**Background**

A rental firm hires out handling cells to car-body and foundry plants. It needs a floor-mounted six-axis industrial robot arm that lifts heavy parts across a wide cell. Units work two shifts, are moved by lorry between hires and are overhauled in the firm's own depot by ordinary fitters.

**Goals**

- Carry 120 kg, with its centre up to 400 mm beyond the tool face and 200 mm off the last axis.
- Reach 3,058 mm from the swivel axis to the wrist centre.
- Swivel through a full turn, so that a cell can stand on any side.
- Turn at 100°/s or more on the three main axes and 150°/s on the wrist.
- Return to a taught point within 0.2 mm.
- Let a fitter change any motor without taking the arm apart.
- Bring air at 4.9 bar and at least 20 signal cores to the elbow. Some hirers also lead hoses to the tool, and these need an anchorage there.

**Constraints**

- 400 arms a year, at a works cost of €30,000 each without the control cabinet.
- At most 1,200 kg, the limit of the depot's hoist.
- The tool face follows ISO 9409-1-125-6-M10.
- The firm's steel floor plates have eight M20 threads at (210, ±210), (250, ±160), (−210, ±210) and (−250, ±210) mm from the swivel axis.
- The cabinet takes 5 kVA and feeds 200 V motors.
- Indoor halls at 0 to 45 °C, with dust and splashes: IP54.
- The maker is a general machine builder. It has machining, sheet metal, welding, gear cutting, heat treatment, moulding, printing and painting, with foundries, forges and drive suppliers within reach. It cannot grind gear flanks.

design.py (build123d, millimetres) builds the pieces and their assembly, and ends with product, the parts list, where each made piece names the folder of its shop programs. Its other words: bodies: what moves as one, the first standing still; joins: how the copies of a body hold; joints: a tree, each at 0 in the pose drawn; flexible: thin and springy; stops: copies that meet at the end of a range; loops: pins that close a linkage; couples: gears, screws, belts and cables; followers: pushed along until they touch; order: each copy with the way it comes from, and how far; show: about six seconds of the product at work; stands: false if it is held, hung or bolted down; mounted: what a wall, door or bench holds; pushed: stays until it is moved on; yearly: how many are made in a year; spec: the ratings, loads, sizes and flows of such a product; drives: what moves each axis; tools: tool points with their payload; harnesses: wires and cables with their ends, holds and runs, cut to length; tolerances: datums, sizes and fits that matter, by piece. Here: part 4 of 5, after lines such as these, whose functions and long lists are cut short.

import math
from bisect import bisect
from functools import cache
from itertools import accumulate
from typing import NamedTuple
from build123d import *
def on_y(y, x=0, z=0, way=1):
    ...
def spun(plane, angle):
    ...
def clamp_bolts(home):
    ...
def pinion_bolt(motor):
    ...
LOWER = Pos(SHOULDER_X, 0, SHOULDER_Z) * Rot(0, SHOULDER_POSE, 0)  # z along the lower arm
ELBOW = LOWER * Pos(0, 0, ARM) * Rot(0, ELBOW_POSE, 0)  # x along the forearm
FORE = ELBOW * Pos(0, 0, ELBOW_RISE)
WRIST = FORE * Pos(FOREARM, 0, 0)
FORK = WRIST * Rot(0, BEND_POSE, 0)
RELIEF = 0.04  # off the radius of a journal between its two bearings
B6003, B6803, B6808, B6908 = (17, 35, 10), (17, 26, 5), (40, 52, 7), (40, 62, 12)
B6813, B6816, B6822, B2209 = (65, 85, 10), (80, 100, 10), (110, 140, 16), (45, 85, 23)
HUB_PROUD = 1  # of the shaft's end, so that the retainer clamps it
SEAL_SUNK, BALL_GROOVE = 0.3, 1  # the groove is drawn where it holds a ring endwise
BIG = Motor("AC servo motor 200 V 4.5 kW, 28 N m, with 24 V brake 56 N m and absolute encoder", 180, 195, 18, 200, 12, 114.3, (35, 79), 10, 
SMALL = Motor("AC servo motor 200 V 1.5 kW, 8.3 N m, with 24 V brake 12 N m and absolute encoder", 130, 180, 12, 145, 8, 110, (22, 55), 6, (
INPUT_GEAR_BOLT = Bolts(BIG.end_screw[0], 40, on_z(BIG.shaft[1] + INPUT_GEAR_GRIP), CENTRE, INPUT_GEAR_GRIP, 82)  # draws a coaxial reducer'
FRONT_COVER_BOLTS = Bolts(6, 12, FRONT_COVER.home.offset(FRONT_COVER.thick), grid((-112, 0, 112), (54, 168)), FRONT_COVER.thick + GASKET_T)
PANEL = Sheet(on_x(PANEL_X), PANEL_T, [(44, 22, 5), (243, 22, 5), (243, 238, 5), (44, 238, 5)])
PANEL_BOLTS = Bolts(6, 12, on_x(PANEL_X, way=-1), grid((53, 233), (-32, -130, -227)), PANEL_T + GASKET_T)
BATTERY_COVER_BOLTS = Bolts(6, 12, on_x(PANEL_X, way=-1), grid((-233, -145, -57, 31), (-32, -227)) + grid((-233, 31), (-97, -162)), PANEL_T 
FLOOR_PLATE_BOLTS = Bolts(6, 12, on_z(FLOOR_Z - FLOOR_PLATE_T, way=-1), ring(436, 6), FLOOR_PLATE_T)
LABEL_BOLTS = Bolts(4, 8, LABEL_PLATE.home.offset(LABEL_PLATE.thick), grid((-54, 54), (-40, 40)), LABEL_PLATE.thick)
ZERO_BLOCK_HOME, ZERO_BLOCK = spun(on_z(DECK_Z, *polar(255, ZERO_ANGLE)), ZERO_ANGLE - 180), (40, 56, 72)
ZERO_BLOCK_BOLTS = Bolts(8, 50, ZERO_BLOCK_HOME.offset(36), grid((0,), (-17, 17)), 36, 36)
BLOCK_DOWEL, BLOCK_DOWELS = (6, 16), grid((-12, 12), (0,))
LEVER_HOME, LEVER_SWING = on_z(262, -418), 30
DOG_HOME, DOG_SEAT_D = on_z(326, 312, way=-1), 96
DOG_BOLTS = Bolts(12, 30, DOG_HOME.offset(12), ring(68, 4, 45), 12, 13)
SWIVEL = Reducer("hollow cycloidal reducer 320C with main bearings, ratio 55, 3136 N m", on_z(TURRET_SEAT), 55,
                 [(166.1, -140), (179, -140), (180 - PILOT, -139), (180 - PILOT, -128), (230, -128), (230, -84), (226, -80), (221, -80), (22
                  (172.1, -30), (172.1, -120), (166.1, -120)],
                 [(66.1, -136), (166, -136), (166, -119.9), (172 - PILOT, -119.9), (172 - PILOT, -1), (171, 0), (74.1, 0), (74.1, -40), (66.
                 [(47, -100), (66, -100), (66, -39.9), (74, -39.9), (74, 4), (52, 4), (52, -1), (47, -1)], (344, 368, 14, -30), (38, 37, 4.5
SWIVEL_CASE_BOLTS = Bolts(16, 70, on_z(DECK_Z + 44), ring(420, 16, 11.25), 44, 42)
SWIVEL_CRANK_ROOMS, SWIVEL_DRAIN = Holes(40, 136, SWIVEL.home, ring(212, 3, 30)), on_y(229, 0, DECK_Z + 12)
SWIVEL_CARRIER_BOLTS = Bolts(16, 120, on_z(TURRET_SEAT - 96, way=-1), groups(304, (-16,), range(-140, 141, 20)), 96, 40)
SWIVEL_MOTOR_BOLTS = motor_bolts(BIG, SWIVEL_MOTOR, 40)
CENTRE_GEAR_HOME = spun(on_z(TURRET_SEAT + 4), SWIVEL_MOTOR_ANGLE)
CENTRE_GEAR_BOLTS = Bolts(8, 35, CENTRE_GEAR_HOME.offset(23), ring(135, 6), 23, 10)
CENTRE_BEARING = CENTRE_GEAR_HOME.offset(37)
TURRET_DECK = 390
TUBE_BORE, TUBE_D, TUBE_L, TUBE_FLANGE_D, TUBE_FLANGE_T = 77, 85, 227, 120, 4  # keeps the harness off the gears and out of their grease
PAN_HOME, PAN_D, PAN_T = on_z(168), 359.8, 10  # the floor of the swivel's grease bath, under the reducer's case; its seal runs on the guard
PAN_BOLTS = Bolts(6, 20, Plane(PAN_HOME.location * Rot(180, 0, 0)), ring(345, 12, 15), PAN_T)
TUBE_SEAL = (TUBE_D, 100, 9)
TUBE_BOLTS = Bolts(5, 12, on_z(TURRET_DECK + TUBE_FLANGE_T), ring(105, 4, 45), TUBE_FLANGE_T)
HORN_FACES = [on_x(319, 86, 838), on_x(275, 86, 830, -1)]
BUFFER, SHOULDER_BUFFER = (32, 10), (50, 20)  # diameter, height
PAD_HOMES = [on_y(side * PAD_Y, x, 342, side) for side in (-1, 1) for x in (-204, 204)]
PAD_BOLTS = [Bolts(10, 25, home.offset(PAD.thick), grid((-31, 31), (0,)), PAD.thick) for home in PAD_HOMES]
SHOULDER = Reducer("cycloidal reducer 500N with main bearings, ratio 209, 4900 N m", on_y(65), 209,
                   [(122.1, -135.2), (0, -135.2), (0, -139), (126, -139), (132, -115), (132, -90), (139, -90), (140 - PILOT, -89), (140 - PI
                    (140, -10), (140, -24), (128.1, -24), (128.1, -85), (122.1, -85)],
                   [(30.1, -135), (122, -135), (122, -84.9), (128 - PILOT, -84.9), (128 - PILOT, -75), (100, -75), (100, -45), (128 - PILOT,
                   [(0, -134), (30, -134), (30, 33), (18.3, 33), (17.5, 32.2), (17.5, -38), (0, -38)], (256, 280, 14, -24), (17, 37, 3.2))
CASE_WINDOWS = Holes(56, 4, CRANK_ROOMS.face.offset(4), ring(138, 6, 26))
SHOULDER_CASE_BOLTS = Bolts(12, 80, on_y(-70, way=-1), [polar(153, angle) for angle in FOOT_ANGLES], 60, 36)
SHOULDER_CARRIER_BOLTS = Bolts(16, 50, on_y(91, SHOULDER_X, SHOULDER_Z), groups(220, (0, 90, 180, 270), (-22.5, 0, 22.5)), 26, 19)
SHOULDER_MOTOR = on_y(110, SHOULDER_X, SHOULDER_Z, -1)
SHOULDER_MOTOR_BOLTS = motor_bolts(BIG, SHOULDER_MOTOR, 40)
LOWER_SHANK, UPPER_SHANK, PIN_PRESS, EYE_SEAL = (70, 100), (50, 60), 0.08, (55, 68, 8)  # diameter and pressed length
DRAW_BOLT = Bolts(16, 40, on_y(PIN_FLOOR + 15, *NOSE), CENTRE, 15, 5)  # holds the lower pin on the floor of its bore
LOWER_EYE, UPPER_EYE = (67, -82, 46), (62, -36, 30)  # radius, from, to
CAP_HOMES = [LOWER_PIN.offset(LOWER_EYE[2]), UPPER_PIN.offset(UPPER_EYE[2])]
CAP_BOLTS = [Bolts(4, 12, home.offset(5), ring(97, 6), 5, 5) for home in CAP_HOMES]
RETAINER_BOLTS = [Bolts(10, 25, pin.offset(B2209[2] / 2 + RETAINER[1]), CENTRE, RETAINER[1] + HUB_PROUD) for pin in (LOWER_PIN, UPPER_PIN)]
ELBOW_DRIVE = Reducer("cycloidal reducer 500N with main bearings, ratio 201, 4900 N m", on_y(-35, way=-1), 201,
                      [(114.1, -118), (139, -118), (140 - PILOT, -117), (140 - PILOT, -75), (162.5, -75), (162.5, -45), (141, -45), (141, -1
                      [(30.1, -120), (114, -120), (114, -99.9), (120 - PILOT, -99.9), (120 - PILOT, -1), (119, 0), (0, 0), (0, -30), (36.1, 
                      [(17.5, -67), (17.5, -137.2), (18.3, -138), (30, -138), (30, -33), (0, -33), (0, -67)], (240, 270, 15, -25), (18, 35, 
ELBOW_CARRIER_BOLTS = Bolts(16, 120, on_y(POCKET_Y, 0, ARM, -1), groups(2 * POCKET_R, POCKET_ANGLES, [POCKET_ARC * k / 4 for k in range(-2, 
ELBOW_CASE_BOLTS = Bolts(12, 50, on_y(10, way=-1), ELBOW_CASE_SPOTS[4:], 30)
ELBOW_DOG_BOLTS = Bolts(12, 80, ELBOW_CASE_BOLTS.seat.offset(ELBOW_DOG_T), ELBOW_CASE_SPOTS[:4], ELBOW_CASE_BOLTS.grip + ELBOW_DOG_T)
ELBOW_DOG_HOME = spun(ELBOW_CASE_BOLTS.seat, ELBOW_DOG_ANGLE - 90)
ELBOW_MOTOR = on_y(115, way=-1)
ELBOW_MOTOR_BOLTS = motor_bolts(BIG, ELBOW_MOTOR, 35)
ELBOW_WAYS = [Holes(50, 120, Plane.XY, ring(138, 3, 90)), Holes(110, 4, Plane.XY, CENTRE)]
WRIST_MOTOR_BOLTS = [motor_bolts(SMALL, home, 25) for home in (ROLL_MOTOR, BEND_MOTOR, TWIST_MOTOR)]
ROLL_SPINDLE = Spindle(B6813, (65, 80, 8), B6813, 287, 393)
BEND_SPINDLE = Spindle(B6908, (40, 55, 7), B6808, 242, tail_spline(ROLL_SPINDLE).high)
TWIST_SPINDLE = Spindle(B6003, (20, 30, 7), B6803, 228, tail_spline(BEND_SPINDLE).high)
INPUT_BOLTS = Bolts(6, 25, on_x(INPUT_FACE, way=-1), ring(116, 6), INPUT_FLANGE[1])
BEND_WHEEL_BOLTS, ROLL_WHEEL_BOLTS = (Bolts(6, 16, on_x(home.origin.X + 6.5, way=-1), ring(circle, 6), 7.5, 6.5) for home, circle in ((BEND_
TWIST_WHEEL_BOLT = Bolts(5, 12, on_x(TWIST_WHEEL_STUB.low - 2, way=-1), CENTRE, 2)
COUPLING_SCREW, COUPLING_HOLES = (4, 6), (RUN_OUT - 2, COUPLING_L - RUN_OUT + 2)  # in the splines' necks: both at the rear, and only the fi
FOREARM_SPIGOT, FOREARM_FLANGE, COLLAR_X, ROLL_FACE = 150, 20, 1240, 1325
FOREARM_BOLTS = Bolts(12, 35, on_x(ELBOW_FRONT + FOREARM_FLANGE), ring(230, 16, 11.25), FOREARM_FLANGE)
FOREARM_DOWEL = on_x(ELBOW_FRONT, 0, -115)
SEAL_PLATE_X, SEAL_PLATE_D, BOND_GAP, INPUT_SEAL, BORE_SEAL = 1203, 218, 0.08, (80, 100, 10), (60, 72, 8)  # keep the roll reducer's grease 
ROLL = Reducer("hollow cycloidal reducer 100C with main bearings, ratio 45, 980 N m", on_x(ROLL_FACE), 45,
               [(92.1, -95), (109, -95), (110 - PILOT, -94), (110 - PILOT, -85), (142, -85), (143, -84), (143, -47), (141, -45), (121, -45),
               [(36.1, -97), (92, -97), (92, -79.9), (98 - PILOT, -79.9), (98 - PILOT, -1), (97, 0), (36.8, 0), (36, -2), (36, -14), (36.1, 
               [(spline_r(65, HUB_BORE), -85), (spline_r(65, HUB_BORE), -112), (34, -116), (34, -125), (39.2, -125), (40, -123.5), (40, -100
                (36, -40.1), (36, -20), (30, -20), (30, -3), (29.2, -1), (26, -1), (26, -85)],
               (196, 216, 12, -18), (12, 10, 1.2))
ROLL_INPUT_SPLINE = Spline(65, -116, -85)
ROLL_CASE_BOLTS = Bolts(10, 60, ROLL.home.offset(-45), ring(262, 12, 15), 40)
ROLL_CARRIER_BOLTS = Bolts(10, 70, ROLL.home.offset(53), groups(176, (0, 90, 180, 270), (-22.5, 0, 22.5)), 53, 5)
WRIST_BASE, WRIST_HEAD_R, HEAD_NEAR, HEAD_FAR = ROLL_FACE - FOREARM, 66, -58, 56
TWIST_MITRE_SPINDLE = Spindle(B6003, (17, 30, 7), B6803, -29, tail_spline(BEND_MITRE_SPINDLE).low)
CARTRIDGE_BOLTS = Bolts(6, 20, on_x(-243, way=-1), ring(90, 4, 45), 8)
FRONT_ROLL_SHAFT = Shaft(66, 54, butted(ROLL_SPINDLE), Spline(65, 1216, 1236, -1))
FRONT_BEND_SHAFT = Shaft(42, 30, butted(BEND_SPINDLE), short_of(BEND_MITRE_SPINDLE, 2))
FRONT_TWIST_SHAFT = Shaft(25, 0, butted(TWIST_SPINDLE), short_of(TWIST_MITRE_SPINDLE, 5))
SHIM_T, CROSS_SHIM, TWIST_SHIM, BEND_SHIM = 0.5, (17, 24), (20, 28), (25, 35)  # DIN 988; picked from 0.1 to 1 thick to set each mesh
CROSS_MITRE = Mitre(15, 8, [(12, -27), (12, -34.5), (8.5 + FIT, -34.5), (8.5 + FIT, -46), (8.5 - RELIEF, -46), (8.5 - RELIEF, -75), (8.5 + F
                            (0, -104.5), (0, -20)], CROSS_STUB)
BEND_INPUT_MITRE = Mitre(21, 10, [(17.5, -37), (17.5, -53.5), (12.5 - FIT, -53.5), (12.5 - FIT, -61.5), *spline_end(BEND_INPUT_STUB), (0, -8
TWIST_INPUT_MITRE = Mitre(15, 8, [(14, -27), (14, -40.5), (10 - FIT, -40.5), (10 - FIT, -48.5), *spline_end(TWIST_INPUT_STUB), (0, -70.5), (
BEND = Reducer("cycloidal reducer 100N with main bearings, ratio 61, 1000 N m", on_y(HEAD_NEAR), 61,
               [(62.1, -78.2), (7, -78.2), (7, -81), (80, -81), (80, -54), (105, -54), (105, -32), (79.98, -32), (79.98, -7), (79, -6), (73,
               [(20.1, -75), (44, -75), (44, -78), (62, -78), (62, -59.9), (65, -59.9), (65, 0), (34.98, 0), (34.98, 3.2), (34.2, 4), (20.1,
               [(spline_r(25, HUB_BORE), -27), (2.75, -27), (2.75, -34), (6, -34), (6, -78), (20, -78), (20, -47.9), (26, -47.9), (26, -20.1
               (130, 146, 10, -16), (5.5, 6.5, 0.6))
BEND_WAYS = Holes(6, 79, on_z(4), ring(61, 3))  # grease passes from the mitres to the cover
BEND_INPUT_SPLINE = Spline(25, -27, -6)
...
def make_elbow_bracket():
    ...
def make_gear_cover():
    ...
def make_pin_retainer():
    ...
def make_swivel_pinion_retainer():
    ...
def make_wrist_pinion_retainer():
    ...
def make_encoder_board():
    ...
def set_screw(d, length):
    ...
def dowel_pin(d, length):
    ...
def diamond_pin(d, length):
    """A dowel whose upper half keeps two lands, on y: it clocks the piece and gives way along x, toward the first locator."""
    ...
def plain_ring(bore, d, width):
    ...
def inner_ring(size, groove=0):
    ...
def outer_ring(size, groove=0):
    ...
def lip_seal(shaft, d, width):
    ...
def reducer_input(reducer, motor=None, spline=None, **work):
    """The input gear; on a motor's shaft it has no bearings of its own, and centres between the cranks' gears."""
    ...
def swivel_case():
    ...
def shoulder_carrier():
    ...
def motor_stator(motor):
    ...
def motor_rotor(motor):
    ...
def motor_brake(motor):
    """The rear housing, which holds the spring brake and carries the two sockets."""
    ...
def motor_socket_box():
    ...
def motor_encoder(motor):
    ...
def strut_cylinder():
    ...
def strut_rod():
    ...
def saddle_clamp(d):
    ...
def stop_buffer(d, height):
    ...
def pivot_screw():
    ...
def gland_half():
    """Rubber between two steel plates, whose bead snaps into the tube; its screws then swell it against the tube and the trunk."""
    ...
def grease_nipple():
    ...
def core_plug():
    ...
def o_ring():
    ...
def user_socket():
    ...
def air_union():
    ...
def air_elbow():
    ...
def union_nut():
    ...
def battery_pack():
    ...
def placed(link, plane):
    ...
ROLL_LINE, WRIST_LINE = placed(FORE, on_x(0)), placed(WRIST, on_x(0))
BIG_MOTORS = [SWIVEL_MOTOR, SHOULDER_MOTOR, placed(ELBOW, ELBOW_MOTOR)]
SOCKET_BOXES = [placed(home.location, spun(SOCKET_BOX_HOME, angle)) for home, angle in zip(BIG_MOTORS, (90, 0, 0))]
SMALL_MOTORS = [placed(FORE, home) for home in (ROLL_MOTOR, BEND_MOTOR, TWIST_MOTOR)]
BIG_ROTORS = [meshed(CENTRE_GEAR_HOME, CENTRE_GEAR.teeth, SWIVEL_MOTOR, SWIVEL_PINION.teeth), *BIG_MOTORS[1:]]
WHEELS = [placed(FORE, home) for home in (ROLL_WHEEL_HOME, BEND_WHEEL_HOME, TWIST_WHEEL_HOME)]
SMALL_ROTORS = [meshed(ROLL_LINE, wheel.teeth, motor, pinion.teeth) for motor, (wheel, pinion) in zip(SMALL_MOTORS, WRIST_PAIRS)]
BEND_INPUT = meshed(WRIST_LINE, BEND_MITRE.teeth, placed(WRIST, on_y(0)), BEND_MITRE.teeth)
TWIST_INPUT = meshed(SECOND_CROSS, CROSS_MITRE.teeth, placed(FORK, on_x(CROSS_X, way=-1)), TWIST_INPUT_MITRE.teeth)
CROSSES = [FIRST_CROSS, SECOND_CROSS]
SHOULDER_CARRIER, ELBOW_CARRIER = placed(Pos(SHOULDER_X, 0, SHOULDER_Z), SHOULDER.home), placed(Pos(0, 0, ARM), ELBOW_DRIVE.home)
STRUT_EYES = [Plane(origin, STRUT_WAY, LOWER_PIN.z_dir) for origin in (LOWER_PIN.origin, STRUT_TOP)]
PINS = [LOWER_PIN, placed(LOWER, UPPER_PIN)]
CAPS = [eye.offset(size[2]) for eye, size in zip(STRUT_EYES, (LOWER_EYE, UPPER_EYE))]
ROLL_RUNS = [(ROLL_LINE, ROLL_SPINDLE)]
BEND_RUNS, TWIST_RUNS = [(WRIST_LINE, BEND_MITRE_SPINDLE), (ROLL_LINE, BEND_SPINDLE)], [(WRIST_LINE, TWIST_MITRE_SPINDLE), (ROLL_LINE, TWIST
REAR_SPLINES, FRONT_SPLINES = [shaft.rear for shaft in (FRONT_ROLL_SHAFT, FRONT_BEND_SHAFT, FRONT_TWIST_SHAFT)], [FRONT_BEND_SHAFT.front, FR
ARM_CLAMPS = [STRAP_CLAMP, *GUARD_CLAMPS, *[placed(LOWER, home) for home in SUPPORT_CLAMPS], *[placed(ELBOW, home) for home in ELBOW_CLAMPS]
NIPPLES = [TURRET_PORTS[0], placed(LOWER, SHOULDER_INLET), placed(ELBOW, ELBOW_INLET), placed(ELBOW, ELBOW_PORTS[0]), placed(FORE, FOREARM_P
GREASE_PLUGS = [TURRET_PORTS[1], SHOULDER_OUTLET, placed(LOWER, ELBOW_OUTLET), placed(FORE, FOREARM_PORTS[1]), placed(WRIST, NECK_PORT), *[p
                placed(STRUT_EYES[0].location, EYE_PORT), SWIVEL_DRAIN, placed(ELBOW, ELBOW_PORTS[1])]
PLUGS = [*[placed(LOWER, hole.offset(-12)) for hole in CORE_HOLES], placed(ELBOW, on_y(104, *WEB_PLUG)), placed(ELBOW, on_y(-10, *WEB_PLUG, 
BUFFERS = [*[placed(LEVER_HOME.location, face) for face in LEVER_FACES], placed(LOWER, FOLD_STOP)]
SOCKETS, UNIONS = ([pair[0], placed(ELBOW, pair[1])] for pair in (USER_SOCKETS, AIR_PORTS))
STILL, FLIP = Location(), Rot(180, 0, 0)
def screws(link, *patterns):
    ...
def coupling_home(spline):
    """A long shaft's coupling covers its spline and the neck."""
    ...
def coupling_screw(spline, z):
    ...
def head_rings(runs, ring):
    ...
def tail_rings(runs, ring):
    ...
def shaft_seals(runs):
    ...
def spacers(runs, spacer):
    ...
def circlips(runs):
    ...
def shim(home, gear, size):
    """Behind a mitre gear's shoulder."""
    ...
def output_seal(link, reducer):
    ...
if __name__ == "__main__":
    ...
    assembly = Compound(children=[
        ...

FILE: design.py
        *[home.location * user_socket() for home in SOCKETS],  # User socket
        *screws(STILL, USER_SOCKET_BOLTS[0]) + screws(ELBOW, USER_SOCKET_BOLTS[1]),  # User socket screw
        *[home.location * air_union() for home in UNIONS],  # Air union
        *[home.offset(-sheet.thick - 5).location * union_nut() for home, sheet in zip(UNIONS, (PANEL, ELBOW_BRACKET))],  # Union nut
        UNIONS[1].location * air_elbow(),  # Air elbow-1
        *screws(STILL, EARTH_BOLT),  # Earth screw
        EARTH_BOLT.seat.offset(-EARTH_WASHER[2]).location * plain_ring(*EARTH_WASHER),  # Earth lock washer-1
        STILL * make_battery_cover(),  # Battery cover-1
        *screws(STILL, BATTERY_COVER_BOLTS),  # Battery cover screw
        *[BOARD_HOME.location * Pos(u, v, -STANDOFF_L) * plain_ring(3, STANDOFF_D, STANDOFF_L) for u, v in BOARD_BOLTS.spots],  # Standoff
        BOARD_HOME.location * make_encoder_board(),  # Encoder board-1
        *screws(STILL, BOARD_BOLTS),  # Board screw
        BATTERY_HOME.location * battery_pack(),  # Backup battery-1
        *screws(STILL, BATTERY_BOLTS),  # Battery screw
        ZERO_BLOCK_HOME.location * make_zero_block(),  # Zero block-1
        *screws(STILL, ZERO_BLOCK_BOLTS),  # Zero block screw
        ZERO_BLOCK_HOME.location * Pos(*BLOCK_DOWELS[0], -BLOCK_DOWEL[1] / 2) * dowel_pin(*BLOCK_DOWEL),  # Zero block dowel-1
        ZERO_BLOCK_HOME.location * Pos(*BLOCK_DOWELS[1], -BLOCK_DOWEL[1] / 2) * diamond_pin(*BLOCK_DOWEL),  # Zero block diamond pin-1
        STILL * make_label_plate(),  # Label plate-1
        *screws(STILL, LABEL_BOLTS),  # Label plate screw
        LEVER_HOME.location * make_stop_lever(),  # Stop lever-1
        LEVER_HOME.location * pivot_screw(),  # Lever pivot-1
        DOG_HOME.location * make_swivel_dog(),  # Swivel dog-1
        *screws(STILL, DOG_BOLTS),  # Dog screw

        SWIVEL.home.location * swivel_case(),  # Swivel reducer case-1

        SWIVEL.home.location * round_piece(SWIVEL.carrier, SWIVEL.home, cuts=[SWIVEL_CRANK_ROOMS], cleared=[SWIVEL_CARRIER_BOLTS]),  # Swivel reducer carrier-1
        SWIVEL.home.location * reducer_input(SWIVEL, tapped=[CENTRE_GEAR_BOLTS], home=SWIVEL.home),  # Swivel reducer input-1
        output_seal(STILL, SWIVEL),  # Swivel seal-1
        *screws(STILL, SWIVEL_CASE_BOLTS),  # Swivel case screw
        *screws(STILL, SWIVEL_CARRIER_BOLTS),  # Swivel carrier screw
        CENTRE_GEAR_HOME.location * make_centre_gear(),  # Centre gear-1
        *screws(STILL, CENTRE_GEAR_BOLTS),  # Centre gear screw
        CENTRE_BEARING.location * inner_ring(B6822, BALL_GROOVE),  # Centre bearing inner ring-1
        CENTRE_BEARING.location * outer_ring(B6822, BALL_GROOVE),  # Centre bearing outer ring-1
        PAN_HOME.location * make_grease_pan(),  # Grease pan-1
        *screws(STILL, PAN_BOLTS),  # Pan screw
        PAN_HOME.offset(TUBE_SEAL[2]).location * FLIP * lip_seal(*TUBE_SEAL),  # Tube seal-1
        STILL * make_turret(),  # Turret-1
        Pos(0, 0, TURRET_DECK) * make_guard_tube(),  # Guard tube-1
        *screws(STILL, TUBE_BOLTS),  # Tube screw
        Pos(0, 0, TURRET_DECK - TUBE_L) * make_tube_liner(),  # Tube liner-1
        *[spun(GLAND_HOME, angle).location * gland_half() for angle in (0, 180)],  # Trunk gland
        *[home.location * motor_stator(BIG) for home in BIG_MOTORS],  # Main motor stator
        *[home.location * motor_rotor(BIG) for home in BIG_ROTORS],  # Main motor rotor
        *[home.location * motor_brake(BIG) for home in BIG_MOTORS],  # Main motor brake
        *[home.location * motor_encoder(BIG) for home in BIG_MOTORS],  # Main motor encoder
        *[home.location * motor_socket_box() for home in SOCKET_BOXES],  # Main motor socket box
        *screws(STILL, SWIVEL_MOTOR_BOLTS),  # Swivel motor screw
        BIG_ROTORS[0].location * make_swivel_pinion(),  # Swivel pinion-1
        BIG_ROTORS[0].offset(BIG.shaft[1] + HUB_PROUD).location * make_swivel_pinion_retainer(),  # Swivel pinion retainer-1
        *screws(BIG_ROTORS[0].location, pinion_bolt(BIG)),  # Swivel pinion screw
        *[home.location * make_transport_pad() for home in PAD_HOMES],  # Transport pad
        *screws(STILL, *PAD_BOLTS),  # Pad screw
        *[home.location * stop_buffer(*BUFFER) for home in BUFFERS],  # Stop buffer
        *[home.location * stop_buffer(*SHOULDER_BUFFER) for home in HORN_FACES],  # Shoulder buffer

        LOWER * SHOULDER.home.location * round_piece(SHOULDER.case, cuts=[CASE_WINDOWS], tapped=[local(SHOULDER_CASE_BOLTS, SHOULDER.home)]),  # Shoulder reducer case-1
        SHOULDER_CARRIER.location * shoulder_carrier(),  # Shoulder reducer carrier-1
        SHOULDER_CARRIER.location * reducer_input(SHOULDER, BIG, cleared=[INPUT_GEAR_BOLT], home=within(SHOULDER_CARRIER, SHOULDER_MOTOR)),  # Shoulder reducer input-1
        *screws(BIG_ROTORS[1].location, INPUT_GEAR_BOLT),  # Shoulder input screw
        output_seal(LOWER, SHOULDER),  # Shoulder seal-1
        *screws(STILL, SHOULDER_CARRIER_BOLTS),  # Shoulder carrier screw
        *screws(STILL, SHOULDER_MOTOR_BOLTS),  # Shoulder motor screw
        LOWER * make_lower_arm(),  # Lower arm-1
        *screws(LOWER, SHOULDER_CASE_BOLTS),  # Shoulder case screw
        *[home.location * core_plug() for home in PLUGS],  # Core plug
        *[home.location * grease_nipple() for home in NIPPLES],  # Grease nipple
        *[home.location * set_screw(8, 8) for home in GREASE_PLUGS],  # Grease plug

        PINS[0].location * make_lower_pin(),  # Lower pin-1
        *screws(STILL, DRAW_BOLT),  # Draw screw
        PINS[1].location * make_upper_pin(),  # Upper pin-1
        STRUT_EYES[0].location * strut_cylinder(),  # Balancer cylinder-1
        STRUT_EYES[1].location * strut_rod(),  # Balancer rod-1
        *[home.offset(-B2209[2] / 2).location * inner_ring(B2209) for home in PINS],  # Eye bearing inner ring
        *[home.offset(-B2209[2] / 2).location * outer_ring(B2209) for home in PINS],  # Eye bearing outer ring
        *[home.offset(B2209[2] / 2).location * make_pin_retainer() for home in PINS],  # Pin retainer
        *screws(STILL, RETAINER_BOLTS[0]) + screws(LOWER, RETAINER_BOLTS[1]),  # Retainer screw
        *[home.offset(eye[1] + EYE_SEAL[2]).location * FLIP * lip_seal(*EYE_SEAL) for home, eye in zip(PINS, (LOWER_EYE, UPPER_EYE))],  # Eye seal
        CAPS[0].location * make_lower_eye_cap(),  # Lower eye cap-1
        CAPS[1].location * make_upper_eye_cap(),  # Upper eye cap-1
        *[screw for home in CAPS for screw in screws(home.location, local(CAP_BOLTS[0], CAP_HOMES[0]))],  # Eye cap screw

        ELBOW * ELBOW_DRIVE.home.location * round_piece(ELBOW_DRIVE.case, ELBOW_DRIVE.home, cleared=[ELBOW_CASE_BOLTS, ELBOW_DOG_BOLTS]),  # Elbow reducer case-1
        LOWER * ELBOW_CARRIER.location * round_piece(ELBOW_DRIVE.carrier, cuts=ELBOW_WAYS, tapped=[local(ELBOW_CARRIER_BOLTS, ELBOW_CARRIER)]),  # Elbow reducer carrier-1
        ELBOW * ELBOW_DRIVE.home.location * reducer_input(ELBOW_DRIVE, BIG, cleared=[INPUT_GEAR_BOLT], home=within(ELBOW_DRIVE.home, ELBOW_MOTOR)),  # Elbow reducer input-1
        *screws(BIG_ROTORS[2].location, INPUT_GEAR_BOLT),  # Elbow input screw
        output_seal(ELBOW, ELBOW_DRIVE),  # Elbow seal-1
        *screws(LOWER, ELBOW_CARRIER_BOLTS),  # Elbow carrier screw
        *screws(ELBOW, ELBOW_CASE_BOLTS),  # Elbow case screw
        ELBOW * ELBOW_DOG_HOME.location * make_elbow_dog(),  # Elbow dog-1
        *screws(ELBOW, ELBOW_DOG_BOLTS),  # Elbow dog screw
        ELBOW * make_elbow_housing(),  # Elbow housing-1
        *screws(ELBOW, ELBOW_MOTOR_BOLTS),  # Elbow motor screw
        *[home.location * motor_stator(SMALL) for home in SMALL_MOTORS],  # Wrist motor stator
        *[home.location * motor_rotor(SMALL) for home in SMALL_ROTORS],  # Wrist motor rotor
        *[home.location * motor_brake(SMALL) for home in SMALL_MOTORS],  # Wrist motor brake
        *[home.location * motor_encoder(SMALL) for home in SMALL_MOTORS],  # Wrist motor encoder
        *screws(FORE, *WRIST_MOTOR_BOLTS),  # Wrist motor screw
        SMALL_ROTORS[0].location * make_roll_pinion(),  # Roll pinion-1
        SMALL_ROTORS[1].location * make_bend_pinion(),  # Bend pinion-1
        SMALL_ROTORS[2].location * make_twist_pinion(),  # Twist pinion-1
        *[home.offset(SMALL.shaft[1] + HUB_PROUD).location * make_wrist_pinion_retainer() for home in SMALL_ROTORS],  # Wrist pinion retainer
        *[screw for home in SMALL_ROTORS for screw in screws(home.location, pinion_bolt(SMALL))],  # Wrist pinion screw
        WHEELS[0].location * make_roll_gear(),  # Roll gear-1
        WHEELS[1].location * make_bend_gear(),  # Bend gear-1
        WHEELS[2].location * make_twist_gear(),  # Twist gear-1
        *screws(FORE, ROLL_WHEEL_BOLTS),  # Roll gear screw
        *screws(FORE, BEND_WHEEL_BOLTS),  # Bend gear screw
        *screws(FORE, TWIST_WHEEL_BOLT),  # Twist gear screw

        FORE * make_forearm(),  # Forearm-1
        *screws(FORE, FOREARM_BOLTS),  # Forearm screw
        FORE * FOREARM_DOWEL.offset(-DOWEL[1] / 2).location * Rot(0, 0, 90) * diamond_pin(*DOWEL),  # Forearm dowel-1
        ROLL_LINE.location * make_roll_shaft(),  # Roll shaft-1
        ROLL_LINE.location * make_front_roll_shaft(),  # Front roll shaft-1
        ROLL_LINE.location * make_bend_shaft(),  # Bend shaft-1
        ROLL_LINE.location * make_front_bend_shaft(),  # Front bend shaft-1
        ROLL_LINE.location * make_twist_shaft(),  # Twist shaft-1
        ROLL_LINE.location * make_front_twist_shaft(),  # Front twist shaft-1
        ROLL_LINE.offset(SEAL_PLATE_X).location * make_seal_plate(),  # Seal plate-1
        ROLL_LINE.offset(SEAL_PLATE_X + INPUT_SEAL[2]).location * FLIP * lip_seal(*INPUT_SEAL),  # Input seal-1
        ROLL_LINE.offset(ROLL_FACE - 12).location * lip_seal(*BORE_SEAL),  # Bore seal-1
        ROLL_LINE.location * make_input_cartridge(),  # Input cartridge-1
        *screws(FORE, INPUT_BOLTS),  # Input cartridge screw
        *head_rings(ROLL_RUNS, inner_ring),  # Roll shaft bearing inner ring
        *head_rings(ROLL_RUNS, outer_ring),  # Roll shaft bearing outer ring
        *shaft_seals(ROLL_RUNS),  # Roll shaft seal
        *tail_rings(ROLL_RUNS, inner_ring),  # Roll tail bearing inner ring
        *tail_rings(ROLL_RUNS, outer_ring),  # Roll tail bearing outer ring
        *spacers(ROLL_RUNS, make_roll_spacer()),  # Roll spacer
        *circlips(ROLL_RUNS),  # Roll circlip
        *head_rings(BEND_RUNS, inner_ring),  # Bend shaft bearing inner ring
        *head_rings(BEND_RUNS, outer_ring),  # Bend shaft bearing outer ring
        *shaft_seals(BEND_RUNS),  # Bend shaft seal
        *tail_rings(BEND_RUNS, inner_ring),  # Cartridge bearing inner ring
        *tail_rings(BEND_RUNS, outer_ring),  # Cartridge bearing outer ring
        *spacers(BEND_RUNS, make_bend_spacer()),  # Bend spacer
        *circlips(BEND_RUNS),  # Bend circlip
        *head_rings(TWIST_RUNS, inner_ring),  # Nose bearing inner ring
        *head_rings(TWIST_RUNS, outer_ring),  # Nose bearing outer ring
        *shaft_seals(TWIST_RUNS[:1]),  # Nose seal
        *shaft_seals(TWIST_RUNS[1:]),  # Twist shaft seal
        *tail_rings(TWIST_RUNS, inner_ring),  # Core bearing inner ring
        *tail_rings(TWIST_RUNS, outer_ring),  # Core bearing outer ring
        *spacers(TWIST_RUNS, make_twist_spacer()),  # Twist spacer
        *circlips(TWIST_RUNS),  # Twist circlip
        coupling_home(FRONT_ROLL_SHAFT.rear) * make_roll_coupling(),  # Roll coupling-1
        *[coupling_home(spline) * make_bend_coupling() for spline in (FRONT_BEND_SHAFT.front, FRONT_BEND_SHAFT.rear)],  # Bend coupling
        *[coupling_home(spline) * make_twist_coupling() for spline in (FRONT_TWIST_SHAFT.front, FRONT_TWIST_SHAFT.rear)],  # Twist coupling
        *[coupling_screw(spline, COUPLING_HOLES[0]) for spline in FRONT_SPLINES] + [coupling_screw(spline, z) for spline in REAR_SPLINES for z in COUPLING_HOLES],  # Coupling set screw
        FORE * ROLL.home.location * round_piece(ROLL.case, ROLL.home, cleared=[ROLL_CASE_BOLTS]),  # Roll reducer case-1
        FORE * ROLL.home.location * round_piece(ROLL.carrier, ROLL.home, tapped=[ROLL_CARRIER_BOLTS]),  # Roll reducer carrier-1
        FORE * ROLL.home.location * reducer_input(ROLL, spline=ROLL_INPUT_SPLINE),  # Roll reducer input-1
        output_seal(FORE, ROLL),  # Roll seal-1
        *screws(FORE, ROLL_CASE_BOLTS),  # Roll case screw
        *screws(FORE, ROLL_CARRIER_BOLTS),  # Roll carrier screw

        WRIST * make_wrist_body(),  # Wrist body-1
        WRIST_LINE.location * make_mitre_cartridge(),  # Mitre cartridge-1
        *screws(WRIST, CARTRIDGE_BOLTS),  # Cartridge screw
        WRIST_LINE.location * make_bend_mitre_gear(),  # Bend mitre gear-1
        WRIST_LINE.location * make_twist_mitre_gear(),  # Twist mitre gear-1
        FORK * make_wrist_fork(),  # Wrist fork-1
        FORK * BEND.home.location * round_piece(BEND.case, BEND.home, cuts=[BEND_ACCESS], cleared=[BEND_CASE_BOLTS]),  # Bend reducer case-1
        WRIST * BEND.home.location * round_piece(BEND.carrier, cuts=[BEND_WAYS], cleared=[local(BEND_CARRIER_BOLTS, BEND.home)]),  # Bend reducer carrier-1
        BEND_INPUT.offset(HEAD_NEAR).location * reducer_input(BEND, spline=BEND_INPUT_SPLINE),  # Bend reducer input-1
        output_seal(FORK, BEND),  # Bend seal-1
        BEND_INPUT.location * make_bend_input_mitre_gear(),  # Bend input mitre gear-1
        shim(BEND_INPUT, BEND_INPUT_MITRE, BEND_SHIM),  # Bend shim-1
        *screws(WRIST, BEND_MITRE_BOLT) + screws(FORK, TWIST_MITRE_BOLT),  # Mitre screw
        *screws(FORK, BEND_CASE_BOLTS),  # Bend case screw
        *screws(WRIST, BEND_CARRIER_BOLTS),  # Bend carrier screw
        FORK * COVER_HOME.location * make_wrist_cover(),  # Wrist cover-1
        FORK * COVER_HOME.offset(sum(COVER_GROOVE[1:]) / 2).location * o_ring(),  # Cover O-ring-1
        *screws(FORK, COVER_BOLTS),  # Wrist cover screw
        *screws(FORK, COVER_PLUG),  # Vent screw
        WRIST * on_y(0, way=-1).location * make_bend_journal(),  # Bend journal-1
        *screws(WRIST, JOURNAL_BOLTS),  # Journal screw
        WRIST * CHEEK_BEARING.location * inner_ring(B6816, BALL_GROOVE),  # Cheek bearing inner ring-1
        WRIST * CHEEK_BEARING.location * outer_ring(B6816, BALL_GROOVE),  # Cheek bearing outer ring-1
        FORK * CHEEK_SEAL_HOME.location * lip_seal(CHEEK_SEAL[0] - 2 * RELIEF, *CHEEK_SEAL[1:]),  # Cheek seal-1
        FORK * on_y(0, CROSS_X, way=-1).location * make_cross_cartridge(),  # Cross cartridge-1
        *screws(FORK, CROSS_CARTRIDGE_BOLTS),  # Cross cartridge screw
        *[home.location * make_cross_mitre_gear() for home in CROSSES],  # Cross mitre gear
        *[shim(home, CROSS_MITRE, CROSS_SHIM) for home in CROSSES],  # Cross shim
        *[home.location * FLIP * Pos(0, 0, y) * inner_ring(B6003) for home in CROSSES for y in CROSS_BEARINGS],  # Cross bearing inner ring
        *[home.location * FLIP * Pos(0, 0, y) * outer_ring(B6003) for home in CROSSES for y in CROSS_BEARINGS],  # Cross bearing outer ring
        *[home.location * FLIP * Pos(0, 0, CROSS_BEARINGS[0] + B6003[2]) * make_cross_spacer() for home in CROSSES],  # Cross spacer
        *[home.location * FLIP * Pos(0, 0, CROSS_GEAR_Y) * make_cross_gear() for home in CROSSES],  # Cross gear
        *[home.location * FLIP * Pos(0, 0, CROSS_GEAR_Y + CROSS_GEAR.span[1]) * plain_ring(*END_WASHER) for home in CROSSES],  # End washer
        FORE * TWIST_WHEEL_BOLT.seat.offset(-END_WASHER[2]).location * plain_ring(*END_WASHER),  # End washer-3
        *screws(FORK, CROSS_GEAR_BOLT, shifted(CROSS_GEAR_BOLT, CROSS_X, 0, 0)),  # Cross gear screw
        FORK * on_y(FORK_FAR).location * make_gear_cover(),  # Gear cover-1
        *screws(FORK, GEAR_COVER_BOLTS),  # Gear cover screw
        *screws(FORK, GEAR_COVER_PLUGS),  # Filler screw
        TWIST_INPUT.location * make_twist_input_mitre_gear(),  # Twist input mitre gear-1
        shim(TWIST_INPUT, TWIST_INPUT_MITRE, TWIST_SHIM),  # Twist shim-1
        FORK * TWIST.home.location * round_piece(TWIST.case, TWIST.home, cleared=[TWIST_CASE_BOLTS]),  # Twist reducer case-1
        FORK * TWIST.home.location * round_piece(TWIST.carrier, TWIST.home, tapped=[FLANGE_BOLTS]),  # Twist reducer carrier-1
        TWIST_INPUT.location * FLIP * Pos(0, 0, TWIST.home.origin.X - CROSS_X) * reducer_input(TWIST, spline=TWIST_INPUT_SPLINE),  # Twist reducer input-1
        output_seal(FORK, TWIST),  # Twist seal-1
        *screws(FORK, TWIST_CASE_BOLTS),  # Twist case screw
        FORK * FLANGE_FACE.location * make_tool_flange(),  # Tool flange-1
        *screws(FORK, FLANGE_BOLTS),  # Flange screw

        BRACKET_HOME.location * make_cable_bracket(),  # Cable bracket-1
        *screws(STILL, BRACKET_BOLTS),  # Base bracket screw
        STILL * make_cable_hood(),  # Cable hood-1
        *screws(STILL, HOOD_BOLTS),  # Hood screw
        STILL * make_rear_bracket(),  # Rear bracket-1
        *screws(STILL, STRAP_BOLTS),  # Rear bracket screw
        STILL * make_turret_guard(),  # Turret guard-1
        *screws(STILL, GUARD_BOLTS),  # Guard screw
        *[LOWER * on_y(POST_FACE, x, z, -1).location * make_support_post() for x, z in POSTS],  # Support post
        LOWER * make_harness_support(),  # Harness support-1
        *screws(LOWER, SUPPORT_BOLTS),  # Support screw
        ELBOW * make_elbow_bracket(),  # Elbow bracket-1
        *screws(ELBOW, ELBOW_BRACKET_BOLTS),  # Elbow bracket screw
        TRUNK_CLAMP.location * saddle_clamp(TRUNK_D),  # Trunk clamp-1
        *[home.location * saddle_clamp(ARM_BUNDLE_D) for home in ARM_CLAMPS],  # Harness clamp
        *screws(STILL, *map(clamp_bolts, [TRUNK_CLAMP, *ARM_CLAMPS])),  # Clamp screw
        *screws(STILL, HOOD_SPARES),  # Dress pack screw
    ])


# ================================================================ the product
BLUE, BLACK = "#1558b8 paint", "#1b1b1b paint"
IRON, CAST_ALLOY, ALLOY, ACETAL, NITRILE = "ductile iron", "aluminium A356", "aluminium 6061-T6", "acetal (POM)", "rubber NBR"
GEAR_STEEL, TEMPERED, C45, SHEET, MILD, PLATE = "case-hardening steel 16MnCr5", "alloy steel 42CrMo4", "steel C45", "steel DC01", "mild steel S235", "structural steel S355"

MADE = [(IRON, BLUE, "Base, Turret, Lower arm, Elbow housing, Wrist body"), (CAST_ALLOY, BLUE, "Forearm, Wrist fork"),
        (ALLOY, "#c5d8f2 paint", "Wrist cover"), (ALLOY, BLUE, "Lower eye cap, Upper eye cap"), (ALLOY, "aluminium", "Seal plate, Grease pan"), (C45, "gold", "Tool flange"),
        (TEMPERED, "blackened steel", "Centre gear, Swivel pinion, Roll pinion, Bend pinion, Twist pinion, Roll gear, Bend gear, Twist gear, Lower pin, Upper pin"),
        (GEAR_STEEL, "steel", "Cross gear, Bend mitre gear, Bend input mitre gear, Twist mitre gear, Cross mitre gear, Twist input mitre gear"),
        (C45, "steel", "Roll shaft, Front roll shaft, Bend shaft, Front bend shaft, Twist shaft, Front twist shaft, Roll coupling, Bend coupling, Twist coupling"),
        (C45, "steel", "Input cartridge, Mitre cartridge, Bend journal, Cross cartridge, Roll spacer, Bend spacer, Twist spacer, Cross spacer"),
        (PLATE, "blackened steel", "Swivel pinion retainer, Wrist pinion retainer"), (MILD, "blackened steel", "Zero block, Support post, Pin retainer"), (C45, "blackened steel", "Swivel dog, Stop lever, Guard tube"),
        (SHEET, BLUE, "Front cover, Connector panel, Battery cover, Label plate, Blanking plate"), (MILD, BLUE, "Floor plate, Gear cover"), (MILD, "#e9cf3a paint", "Transport pad"),
        (PLATE, BLACK, "Turret guard, Cable hood, Cable bracket, Rear bracket, Harness support, Elbow bracket"),
        (ACETAL, "white plastic", "Tube liner"), (NITRILE, "black rubber", "Front gasket, Rear gasket"), ("FR4", "green plastic", "Encoder board"), (C45, "blackened steel", "Elbow dog")]
# every cap screw: its link and its hole patterns
FASTENED = {
    "Front cover screw": (STILL, FRONT_COVER_BOLTS), "Floor plate screw": (STILL, FLOOR_PLATE_BOLTS), "Panel screw": (STILL, PANEL_BOLTS), "Main socket screw": (STILL, MAIN_SOCKET_BOLTS),
    "User socket screw": (STILL, *USER_SOCKET_BOLTS), "Earth screw": (STILL, EARTH_BOLT), "Battery cover screw": (STILL, BATTERY_COVER_BOLTS), "Board screw": (STILL, BOARD_BOLTS),
    "Battery screw": (STILL, BATTERY_BOLTS), "Zero block screw": (STILL, ZERO_BLOCK_BOLTS), "Swivel case screw": (STILL, SWIVEL_CASE_BOLTS), "Swivel carrier screw": (STILL, SWIVEL_CARRIER_BOLTS),
    "Centre gear screw": (STILL, CENTRE_GEAR_BOLTS), "Tube screw": (STILL, TUBE_BOLTS), "Swivel motor screw": (STILL, SWIVEL_MOTOR_BOLTS), "Pad screw": (STILL, *PAD_BOLTS),
    "Shoulder carrier screw": (STILL, SHOULDER_CARRIER_BOLTS), "Shoulder motor screw": (STILL, SHOULDER_MOTOR_BOLTS), "Shoulder case screw": (LOWER, SHOULDER_CASE_BOLTS),
    "Retainer screw": (STILL, *RETAINER_BOLTS), "Eye cap screw": (STILL, *CAP_BOLTS), "Elbow carrier screw": (LOWER, ELBOW_CARRIER_BOLTS), "Elbow case screw": (ELBOW, ELBOW_CASE_BOLTS),
    "Elbow motor screw": (ELBOW, ELBOW_MOTOR_BOLTS), "Wrist motor screw": (FORE, *WRIST_MOTOR_BOLTS), "Forearm screw": (FORE, FOREARM_BOLTS), "Roll case screw": (FORE, ROLL_CASE_BOLTS),
    "Roll carrier screw": (FORE, ROLL_CARRIER_BOLTS), "Cartridge screw": (WRIST, CARTRIDGE_BOLTS), "Mitre screw": (WRIST, BEND_MITRE_BOLT), "Bend case screw": (FORK, BEND_CASE_BOLTS),
    "Bend carrier screw": (WRIST, BEND_CARRIER_BOLTS), "Wrist cover screw": (FORK, COVER_BOLTS), "Vent screw": (FORK, COVER_PLUG), "Journal screw": (WRIST, JOURNAL_BOLTS),
    "Cross cartridge screw": (FORK, CROSS_CARTRIDGE_BOLTS), "Cross gear screw": (FORK, CROSS_GEAR_BOLT, CROSS_GEAR_BOLT), "Gear cover screw": (FORK, GEAR_COVER_BOLTS),
    "Twist case screw": (FORK, TWIST_CASE_BOLTS), "Flange screw": (FORK, FLANGE_BOLTS), "Base bracket screw": (STILL, BRACKET_BOLTS),
    "Hood screw": (STILL, HOOD_BOLTS), "Rear bracket screw": (STILL, STRAP_BOLTS), "Guard screw": (STILL, GUARD_BOLTS),
    "Support screw": (LOWER, SUPPORT_BOLTS), "Elbow bracket screw": (ELBOW, ELBOW_BRACKET_BOLTS), "Clamp screw": (STILL, clamp_bolts(Plane.XY)),
    "Blanking plate screw": (STILL, *BLANK_BOLTS), "Label plate screw": (STILL, LABEL_BOLTS), "Dog screw": (STILL, DOG_BOLTS), "Pan screw": (STILL, PAN_BOLTS), "Draw screw": (STILL, DRAW_BOLT),
    "Swivel pinion screw": (BIG_ROTORS[0].location, pinion_bolt(BIG)), "Wrist pinion screw": (SMALL_ROTORS[0].location, pinion_bolt(SMALL)),
    "Roll gear screw": (FORE, ROLL_WHEEL_BOLTS), "Bend gear screw": (FORE, BEND_WHEEL_BOLTS), "Twist gear screw": (FORE, TWIST_WHEEL_BOLT),
    "Input cartridge screw": (FORE, INPUT_BOLTS), "Filler screw": (FORK, GEAR_COVER_PLUGS), "Dress pack screw": (STILL, HOOD_SPARES),
    "Elbow dog screw": (ELBOW, ELBOW_DOG_BOLTS), "Shoulder input screw": (BIG_ROTORS[1].location, INPUT_GEAR_BOLT), "Elbow input screw": (BIG_ROTORS[2].location, INPUT_GEAR_BOLT)}
LOCKED = {"lock": "thread lock"}  # it also seals the threads that reach a gear room
SCREW_FINISHES = {"Forearm screw": BLUE, "Front cover screw": BLUE, "Eye cap screw": BLUE, "Vent screw": "zinc steel", "Earth screw": "zinc steel", "Filler screw": "zinc steel", "Dress pack screw": "zinc steel"}
# every bearing: its catalogue name, then for each copy its shaft, the shaft's body, its housing and the housing's body
ROLL_SEATS = [("Roll shaft-1", "roll shaft", "Input cartridge-1", "upper arm")]
BEND_SEATS = [("Bend mitre gear-1", "bend shaft", "Mitre cartridge-1", "wrist"), ("Bend shaft-1", "bend shaft", "Roll shaft-1", "roll shaft")]
TWIST_SEATS = [("Twist mitre gear-1", "twist shaft", "Bend mitre gear-1", "bend shaft"), ("Twist shaft-1", "twist shaft", "Bend shaft-1", "bend shaft")]
BEARINGS = {
    "Centre bearing": ("ball bearing 6822, 110 x 140 x 16", ("Centre gear-1", "swivel input", "Turret-1", "turret")),
    "Eye bearing": ("cylindrical roller bearing NUP 2209, 45 x 85 x 23", ("Lower pin-1", "turret", "Balancer cylinder-1", "balancer cylinder"), ("Upper pin-1", "lower arm", "Balancer rod-1", "balancer rod")),
    "Roll shaft bearing": ("ball bearing 6813, 65 x 85 x 10", *ROLL_SEATS),
    "Roll tail bearing": ("ball bearing 6813-2RS, 65 x 85 x 10", *ROLL_SEATS),
    "Bend shaft bearing": ("ball bearing 6908, 40 x 62 x 12", *BEND_SEATS),
    "Cartridge bearing": ("ball bearing 6808-2RS, 40 x 52 x 7", *BEND_SEATS),
    "Nose bearing": ("BEARING 6003", *TWIST_SEATS),
    "Core bearing": ("ball bearing 6803-2RS, 17 x 26 x 5", *TWIST_SEATS),
    "Cheek bearing": ("ball bearing 6816-2RS, 80 x 100 x 10", ("Bend journal-1", "wrist", "Wrist fork-1", "fork")),
    "Cross bearing": ("BEARING 6003", *[("Cross mitre gear-1", "first cross shaft", "Bend journal-1", "wrist")] * 2, *[("Cross mitre gear-2", "second cross shaft", "Cross cartridge-1", "fork")] * 2)}
REDUCERS = {"Swivel": SWIVEL, "Shoulder": SHOULDER, "Elbow": ELBOW_DRIVE, "Roll": ROLL, "Bend": BEND, "Twist": TWIST}
REDUCER_THREADS = {"Swivel case": threads(SWIVEL.home, PAN_BOLTS, plug_thread(SWIVEL_DRAIN)), "Swivel input": threads(SWIVEL.home, CENTRE_GEAR_BOLTS), "Shoulder case": threads(SHOULDER.home, SHOULDER_CASE_BOLTS),
                   "Shoulder carrier": threads(SHOULDER_CARRIER, SHOULDER_CARRIER_BOLTS), "Elbow carrier": threads(ELBOW_CARRIER, ELBOW_CARRIER_BOLTS),
                   "Roll carrier": threads(ROLL.home, ROLL_CARRIER_BOLTS), "Twist carrier": threads(TWIST.home, FLANGE_BOLTS)}
MOTORS = {"Main": BIG, "Wrist": SMALL}
REDUCER_PARTS, MOTOR_PARTS = ("case", "carrier", "input"), ("stator", "rotor", "brake", "encoder", "socket box")
RINGS = [(f"{name} {ring} ring-{k}", *seats[at:at + 2]) for name, (_, *copies) in BEARINGS.items() for k, seats in enumerate(copies, 1) for ring, at in (("inner", 0), ("outer", 2))]
# Inner rings are pressed on. Outer rings slide in their seats, and are bonded where their housing turns against the load. The balancer's bearings are pressed into its eyes instead.
RING_JOINS = {**{ring: "press" for ring, _, _ in RINGS if ("inner" in ring) != ring.startswith("Eye")}, **{ring: "glue" for ring, _, body in RINGS if "outer" in ring and body.endswith("shaft")}}
SHAFT_SEALS = {"Tube": TUBE_SEAL, "Eye": EYE_SEAL, "Input": INPUT_SEAL, "Bore": BORE_SEAL, "Cheek": CHEEK_SEAL,
               "Roll shaft": ROLL_SPINDLE.seal, "Bend shaft": BEND_SPINDLE.seal, "Twist shaft": TWIST_SPINDLE.seal, "Nose": TWIST_MITRE_SPINDLE.seal}
UP, SIDE, FRONT, AHEAD, OUT = Vector(0, 0, 1), Vector(0, 1, 0), Vector(1, 0, 0), ROLL_LINE.z_dir, placed(FORK, FLANGE_FACE).z_dir


def some(name, first, last=0):
    return [f"{name}-{k}" for k in range(first, (last or first) + 1)]


def copies(names):
    """Copies by name: "Pin-2" is itself, a screw's name is all of its copies, any other name its first copy."""
    return [copy for name in names.split(", ") for copy in
            ([name] if name[-1].isdigit() else some(name, 1, sum(len(bolts.spots) for bolts in FASTENED[name][1:]) if name in FASTENED else 1))]


def stud(d, length, pitch):
    return [{"male": True, "d": d, "pitch": pitch, "from": [0, 0, 0], "to": [0, 0, -length]}]


def put(names, way, travel=150):
    return {"put": names if isinstance(names, list) else [names] if names[0] == "@" else copies(names), "from": way, "travel": travel}


def first(names):
    return {"put": names if isinstance(names, list) else copies(names)}


def drive(name):
    link, bolts = FASTENED[name][:2]
    return put(name, placed(link, bolts.seat).z_dir, bolts.length + bolts.sunk + 5)


def plug(k):
    return put(f"Grease plug-{k}", GREASE_PLUGS[k - 1].z_dir, 30)


def group(name, way, travel, *steps):
    return [{"group": name, "steps": list(steps)}, put("@" + name, way, travel)]


def bearing(name, k=1):
    return [f"{name} bearing {ring} ring-{k}" for ring in ("inner", "outer")]


def motor(kind, k):
    return [f"{kind} motor {part}-{k}" for part in MOTOR_PARTS[:len(MOTORS[kind].kg)]]


def sealed(name, way, parts=REDUCER_PARTS):
    """A reducer on the bench, with its output seal pressed in."""
    return [first([f"{name} reducer {part}-1" for part in parts]), put(f"{name} seal", way, 40)]


def coaxial_motor(name, k):
    """The reducer's input gear comes loose with it, and goes in and out on the motor's shaft."""
    return [*group(f"{name.lower()} motor", SIDE, 200, first(motor("Main", k)), put(f"{name} reducer input", -SIDE), drive(f"{name} input screw")), drive(f"{name} motor screw")]


def tail(name, shaft, k, way):
    """A spindle's sealed bearing, spacer and circlip."""
    return [put(bearing(name, k), way, 200), put(f"{shaft} spacer-{k}", way, 200), put(f"{shaft} circlip-{k}", way, 200)]


def coupled(shaft, coupling, screw):
    """A long shaft, slid over the inner ones into its rear coupling."""
    return [put(coupling, AHEAD, 1100), put(shaft, AHEAD, 1100), put(some("Coupling set screw", screw, screw + 1), -SIDE, 20)]


def cross_shaft(k):
    """Each bearing is pressed by its inner ring alone, and slides into the housing."""
    return [*group(f"cross mitre {k}", -SIDE, 100, first(f"Cross mitre gear-{k}"), put(f"Cross shim-{k}", SIDE), put(bearing("Cross", 2 * k - 1), SIDE)),
            put(f"Cross spacer-{k}", SIDE), put(bearing("Cross", 2 * k), SIDE)]


def hinge(name, on, moves, plane, span=None, pose=0):
    joint = {"name": name, "type": "hinge", "on": on, "moves": moves, "at": plane.origin, "axis": plane.z_dir}
    return joint | {"range": [end - pose for end in span]} if span else joint


def geared(follows, driver, ratio, between, **more):
    return {"follows": follows, "drive": driver, "ratio": ratio, "between": copies(between), **more}


BODIES = {
    "base": copies("Base"),
    "stop lever": copies("Stop lever, Stop buffer-1, Stop buffer-2"),
    "turret": copies("Turret, Swivel reducer carrier, Swivel carrier screw, Guard tube, Grease plug-1, Tube screw, Swivel motor screw, Pad screw, Shoulder buffer-1, Shoulder buffer-2, "
                     "Swivel dog, Dog screw, Draw screw, Grease plug-2, Tube liner, Trunk gland-1, Trunk gland-2, Dress pack screw, "
                     "Shoulder reducer carrier, Shoulder carrier screw, Shoulder motor screw, Grease nipple-1, Lower pin, Pin retainer-1, Retainer screw-1, "
                     "Cable hood, Hood screw, Rear bracket, Rear bracket screw, Turret guard, Guard screw")
    + some("Transport pad", 1, 4) + some("Harness clamp", 1, 3) + some("Clamp screw", 3, 8) + [c for k in (1, 2) for c in motor("Main", k) if "rotor" not in c],
    "swivel input": copies("Centre gear, Swivel reducer input, Centre gear screw"),
    "swivel rotor": copies("Main motor rotor-1, Swivel pinion, Swivel pinion retainer, Swivel pinion screw"),
    "shoulder rotor": copies("Main motor rotor-2, Shoulder reducer input, Shoulder input screw"),
    "lower arm": copies("Lower arm, Shoulder reducer case, Shoulder seal, Shoulder case screw, Core plug-1, Core plug-2, Grease nipple-2, Grease plug-3, Stop buffer-3, Upper pin, Pin retainer-2, "
                        "Retainer screw-2, Elbow reducer carrier, Elbow carrier screw, Harness support, Support screw")
    + some("Support post", 1, 3) + some("Harness clamp", 4, 5) + some("Clamp screw", 9, 12),
    "balancer cylinder": copies("Balancer cylinder, Eye seal-1, Lower eye cap, Grease plug-8") + some("Eye cap screw", 1, 6),
    "balancer rod": copies("Balancer rod, Eye seal-2, Upper eye cap") + some("Eye cap screw", 7, 12),
    "upper arm": copies("Elbow housing, Elbow reducer case, Elbow seal, Elbow case screw, Elbow motor screw, Wrist motor screw, Core plug-3, Core plug-4, Forearm, Forearm screw, Forearm dowel, "
                        "Elbow dog, Elbow dog screw, Input cartridge, Input cartridge screw, Roll shaft seal, Seal plate, Input seal, Roll reducer case, Roll seal, Roll case screw, Elbow bracket, Elbow bracket screw, User socket-2, Air union-2, Union nut-2, Air elbow")
    + some("Grease nipple", 3, 5) + copies("Grease plug-4, Grease plug-10") + some("Harness clamp", 6, 7) + some("Clamp screw", 13, 16) + some("User socket screw", 5, 8)
    + [c for c in motor("Main", 3) + motor("Wrist", 1) + motor("Wrist", 2) + motor("Wrist", 3) if "rotor" not in c],
    "elbow rotor": copies("Main motor rotor-3, Elbow reducer input, Elbow input screw"),
    "roll rotor": copies("Wrist motor rotor-1, Roll pinion, Wrist pinion retainer-1, Wrist pinion screw-1"),
    "bend rotor": copies("Wrist motor rotor-2, Bend pinion, Wrist pinion retainer-2, Wrist pinion screw-2"),
    "twist rotor": copies("Wrist motor rotor-3, Twist pinion, Wrist pinion retainer-3, Wrist pinion screw-3"),
    "roll shaft": copies("Roll shaft, Front roll shaft, Roll gear, Roll gear screw, Roll spacer, Roll circlip, Bend shaft seal-2, Roll coupling, Roll reducer input") + some("Coupling set screw", 3, 4),
    "bend shaft": copies("Bend shaft, Front bend shaft, Bend gear, Bend gear screw, Twist shaft seal, Coupling set screw-1, Bend mitre gear, Nose seal") + some("Coupling set screw", 5, 6)
    + some("Bend coupling", 1, 2) + some("Bend spacer", 1, 2) + some("Bend circlip", 1, 2),
    "twist shaft": copies("Twist shaft, Front twist shaft, Twist gear, End washer-3, Twist gear screw, Coupling set screw-2, Twist mitre gear") + some("Coupling set screw", 7, 8)
    + some("Twist coupling", 1, 2) + some("Twist spacer", 1, 2) + some("Twist circlip", 1, 2),
    "wrist": copies("Wrist body, Roll reducer carrier, Roll carrier screw, Bore seal, Mitre cartridge, Bend shaft seal-1, Cartridge screw, Bend reducer carrier, Bend carrier screw, Bend journal, Journal screw, Grease plug-5"),
    "bend input": copies("Bend input mitre gear, Bend reducer input, Bend shim, Mitre screw-1"),
    "first cross shaft": copies("Cross mitre gear-1, Cross spacer-1, Cross shim-1, Cross gear-1, End washer-1, Cross gear screw-1"),
    "fork": copies("Wrist fork, Bend reducer case, Bend seal, Bend case screw, Wrist cover, Cover O-ring, Wrist cover screw, Vent screw, Cross cartridge, Cross cartridge screw, "
                   "Gear cover, Gear cover screw, Filler screw, Cheek seal, Twist reducer case, Twist seal, Twist case screw, Grease plug-6, Grease plug-7"),
    "second cross shaft": copies("Cross mitre gear-2, Cross spacer-2, Cross shim-2, Cross gear-2, End washer-2, Cross gear screw-2"),
    "twist input": copies("Twist input mitre gear, Twist reducer input, Twist shim, Mitre screw-2"),
    "flange": copies("Tool flange, Twist reducer carrier, Flange screw")}

ORDER = [
    *group("swivel unit", UP, 100,
           first("Base"), *group("swivel reducer", UP, 150, *sealed("Swivel", UP)), drive("Swivel case screw"), plug(9),
           put("Zero block dowel, Zero block diamond pin", UP), put("Zero block", UP), drive("Zero block screw"), put("Label plate", UP), drive("Label plate screw"),
           *group("stop lever", UP, 100, first("Stop lever"), put("Stop buffer-1", SIDE, 30), put("Stop buffer-2", -SIDE, 30)), put("Lever pivot", UP),
           put("Centre gear", UP), drive("Centre gear screw"), put(bearing("Centre"), UP),
           *group("turret", UP, 150, first("Turret"), put("Swivel dog", -UP), drive("Dog screw"), put("Lower pin", -SIDE), drive("Draw screw")), drive("Swivel carrier screw"),
           *group("guard tube", UP, 280, first("Guard tube"), put("Tube liner", -UP)), drive("Tube screw"),
           *group("grease pan", -UP, 200, first("Grease pan"), put("Tube seal", UP, 30)), drive("Pan screw"),
           *group("floor plate", -UP, 150, first("Floor plate"), put("Cable bracket-1", UP), drive("Base bracket screw")),
           drive("Floor plate screw")),
    put("Grease nipple-1", UP, 30), plug(1),
    *group("swivel motor", UP, 160, first(motor("Main", 1)), put("Swivel pinion", -UP), put("Swivel pinion retainer", -UP), drive("Swivel pinion screw")), drive("Swivel motor screw"),
    put("Rear bracket", -FRONT), drive("Rear bracket screw"),
    put(some("Transport pad", 1, 2), -SIDE), put(some("Pad screw", 1, 4), -SIDE), put(some("Transport pad", 3, 4), SIDE), put(some("Pad screw", 5, 8), SIDE),
    *[put(f"Shoulder buffer-{k}", face.z_dir, 15) for k, face in enumerate(HORN_FACES, 1)], plug(2),
    *group("shoulder reducer", -SIDE, 100, *sealed("Shoulder", SIDE, REDUCER_PARTS[:2])), drive("Shoulder carrier screw"), *coaxial_motor("Shoulder", 2),
    *group("lower arm", -SIDE, 135, first("Lower arm"), put(some("Core plug", 1, 2), SIDE, 40), put("Upper pin", -SIDE), put("Grease nipple-2", -SIDE, 30), plug(3), put("Stop buffer-3", BUFFERS[2].z_dir, 30)),
    drive("Shoulder case screw"),
    *group("balancer", -SIDE, 150, first("Balancer cylinder, Balancer rod"), put(some("Eye seal", 1, 2), SIDE, 30), put(bearing("Eye", 1), -SIDE), put(bearing("Eye", 2), -SIDE), plug(8)),
    put(some("Pin retainer", 1, 2), -SIDE), drive("Retainer screw"),
    put("Lower eye cap, Upper eye cap", -SIDE), drive("Eye cap screw"),
    *group("elbow", SIDE, 150, first("Elbow housing"), put("Core plug-3", SIDE, 40), put("Core plug-4", -SIDE, 40), put("Grease nipple-3", SIDE, 30), put("Grease nipple-4", -SIDE, 30), plug(10),
           *group("elbow reducer", -SIDE, 150, *sealed("Elbow", -SIDE, REDUCER_PARTS[:2])), drive("Elbow case screw"), put("Elbow dog", -SIDE), drive("Elbow dog screw")),
    drive("Elbow carrier screw"), *coaxial_motor("Elbow", 3), put("Forearm dowel", AHEAD, 30),
    *group("forearm", AHEAD, 200,
           first("Forearm"), put("Grease nipple-5", NIPPLES[4].z_dir, 30), plug(4), put("Seal plate", AHEAD), put("Input seal", AHEAD),
           *group("drive shafts", -AHEAD, 1200,
                  first("Input cartridge"), put("Roll shaft seal", -AHEAD),
                  *group("roll shaft", -AHEAD, 200, first("Roll shaft"), put("Bend shaft seal-2", -AHEAD), put(bearing("Roll shaft"), AHEAD)), *tail("Roll tail", "Roll", 1, AHEAD),
                  *group("bend shaft", -AHEAD, 250, first("Bend shaft"), put("Twist shaft seal", -AHEAD), put(bearing("Bend shaft", 2), AHEAD, 250)), *tail("Cartridge", "Bend", 2, AHEAD),
                  *group("twist shaft", AHEAD, 300, first("Twist shaft"), *tail("Core", "Twist", 2, AHEAD)), put(bearing("Nose", 2), -AHEAD),
                  *coupled("Front twist shaft", "Twist coupling-2", 7), put("Twist coupling-1", AHEAD), put("Coupling set screw-2", -SIDE, 20),
                  *coupled("Front bend shaft", "Bend coupling-2", 5), *coupled("Front roll shaft", "Roll coupling", 3)),
           drive("Input cartridge screw"), put("Roll gear", -AHEAD), drive("Roll gear screw"), put("Bend gear", -AHEAD), drive("Bend gear screw"),
           put("Twist gear", -AHEAD), put("End washer-3", -AHEAD), drive("Twist gear screw"),
           *group("roll reducer", AHEAD, 300, *sealed("Roll", AHEAD), put("Bore seal", AHEAD, 40)), drive("Roll case screw"), put("Bend coupling-1", AHEAD), put("Coupling set screw-1", -SIDE, 20)),
    *[put(some("Forearm screw", k, k + 3), AHEAD, 60) for k in (1, 5, 9, 13)],
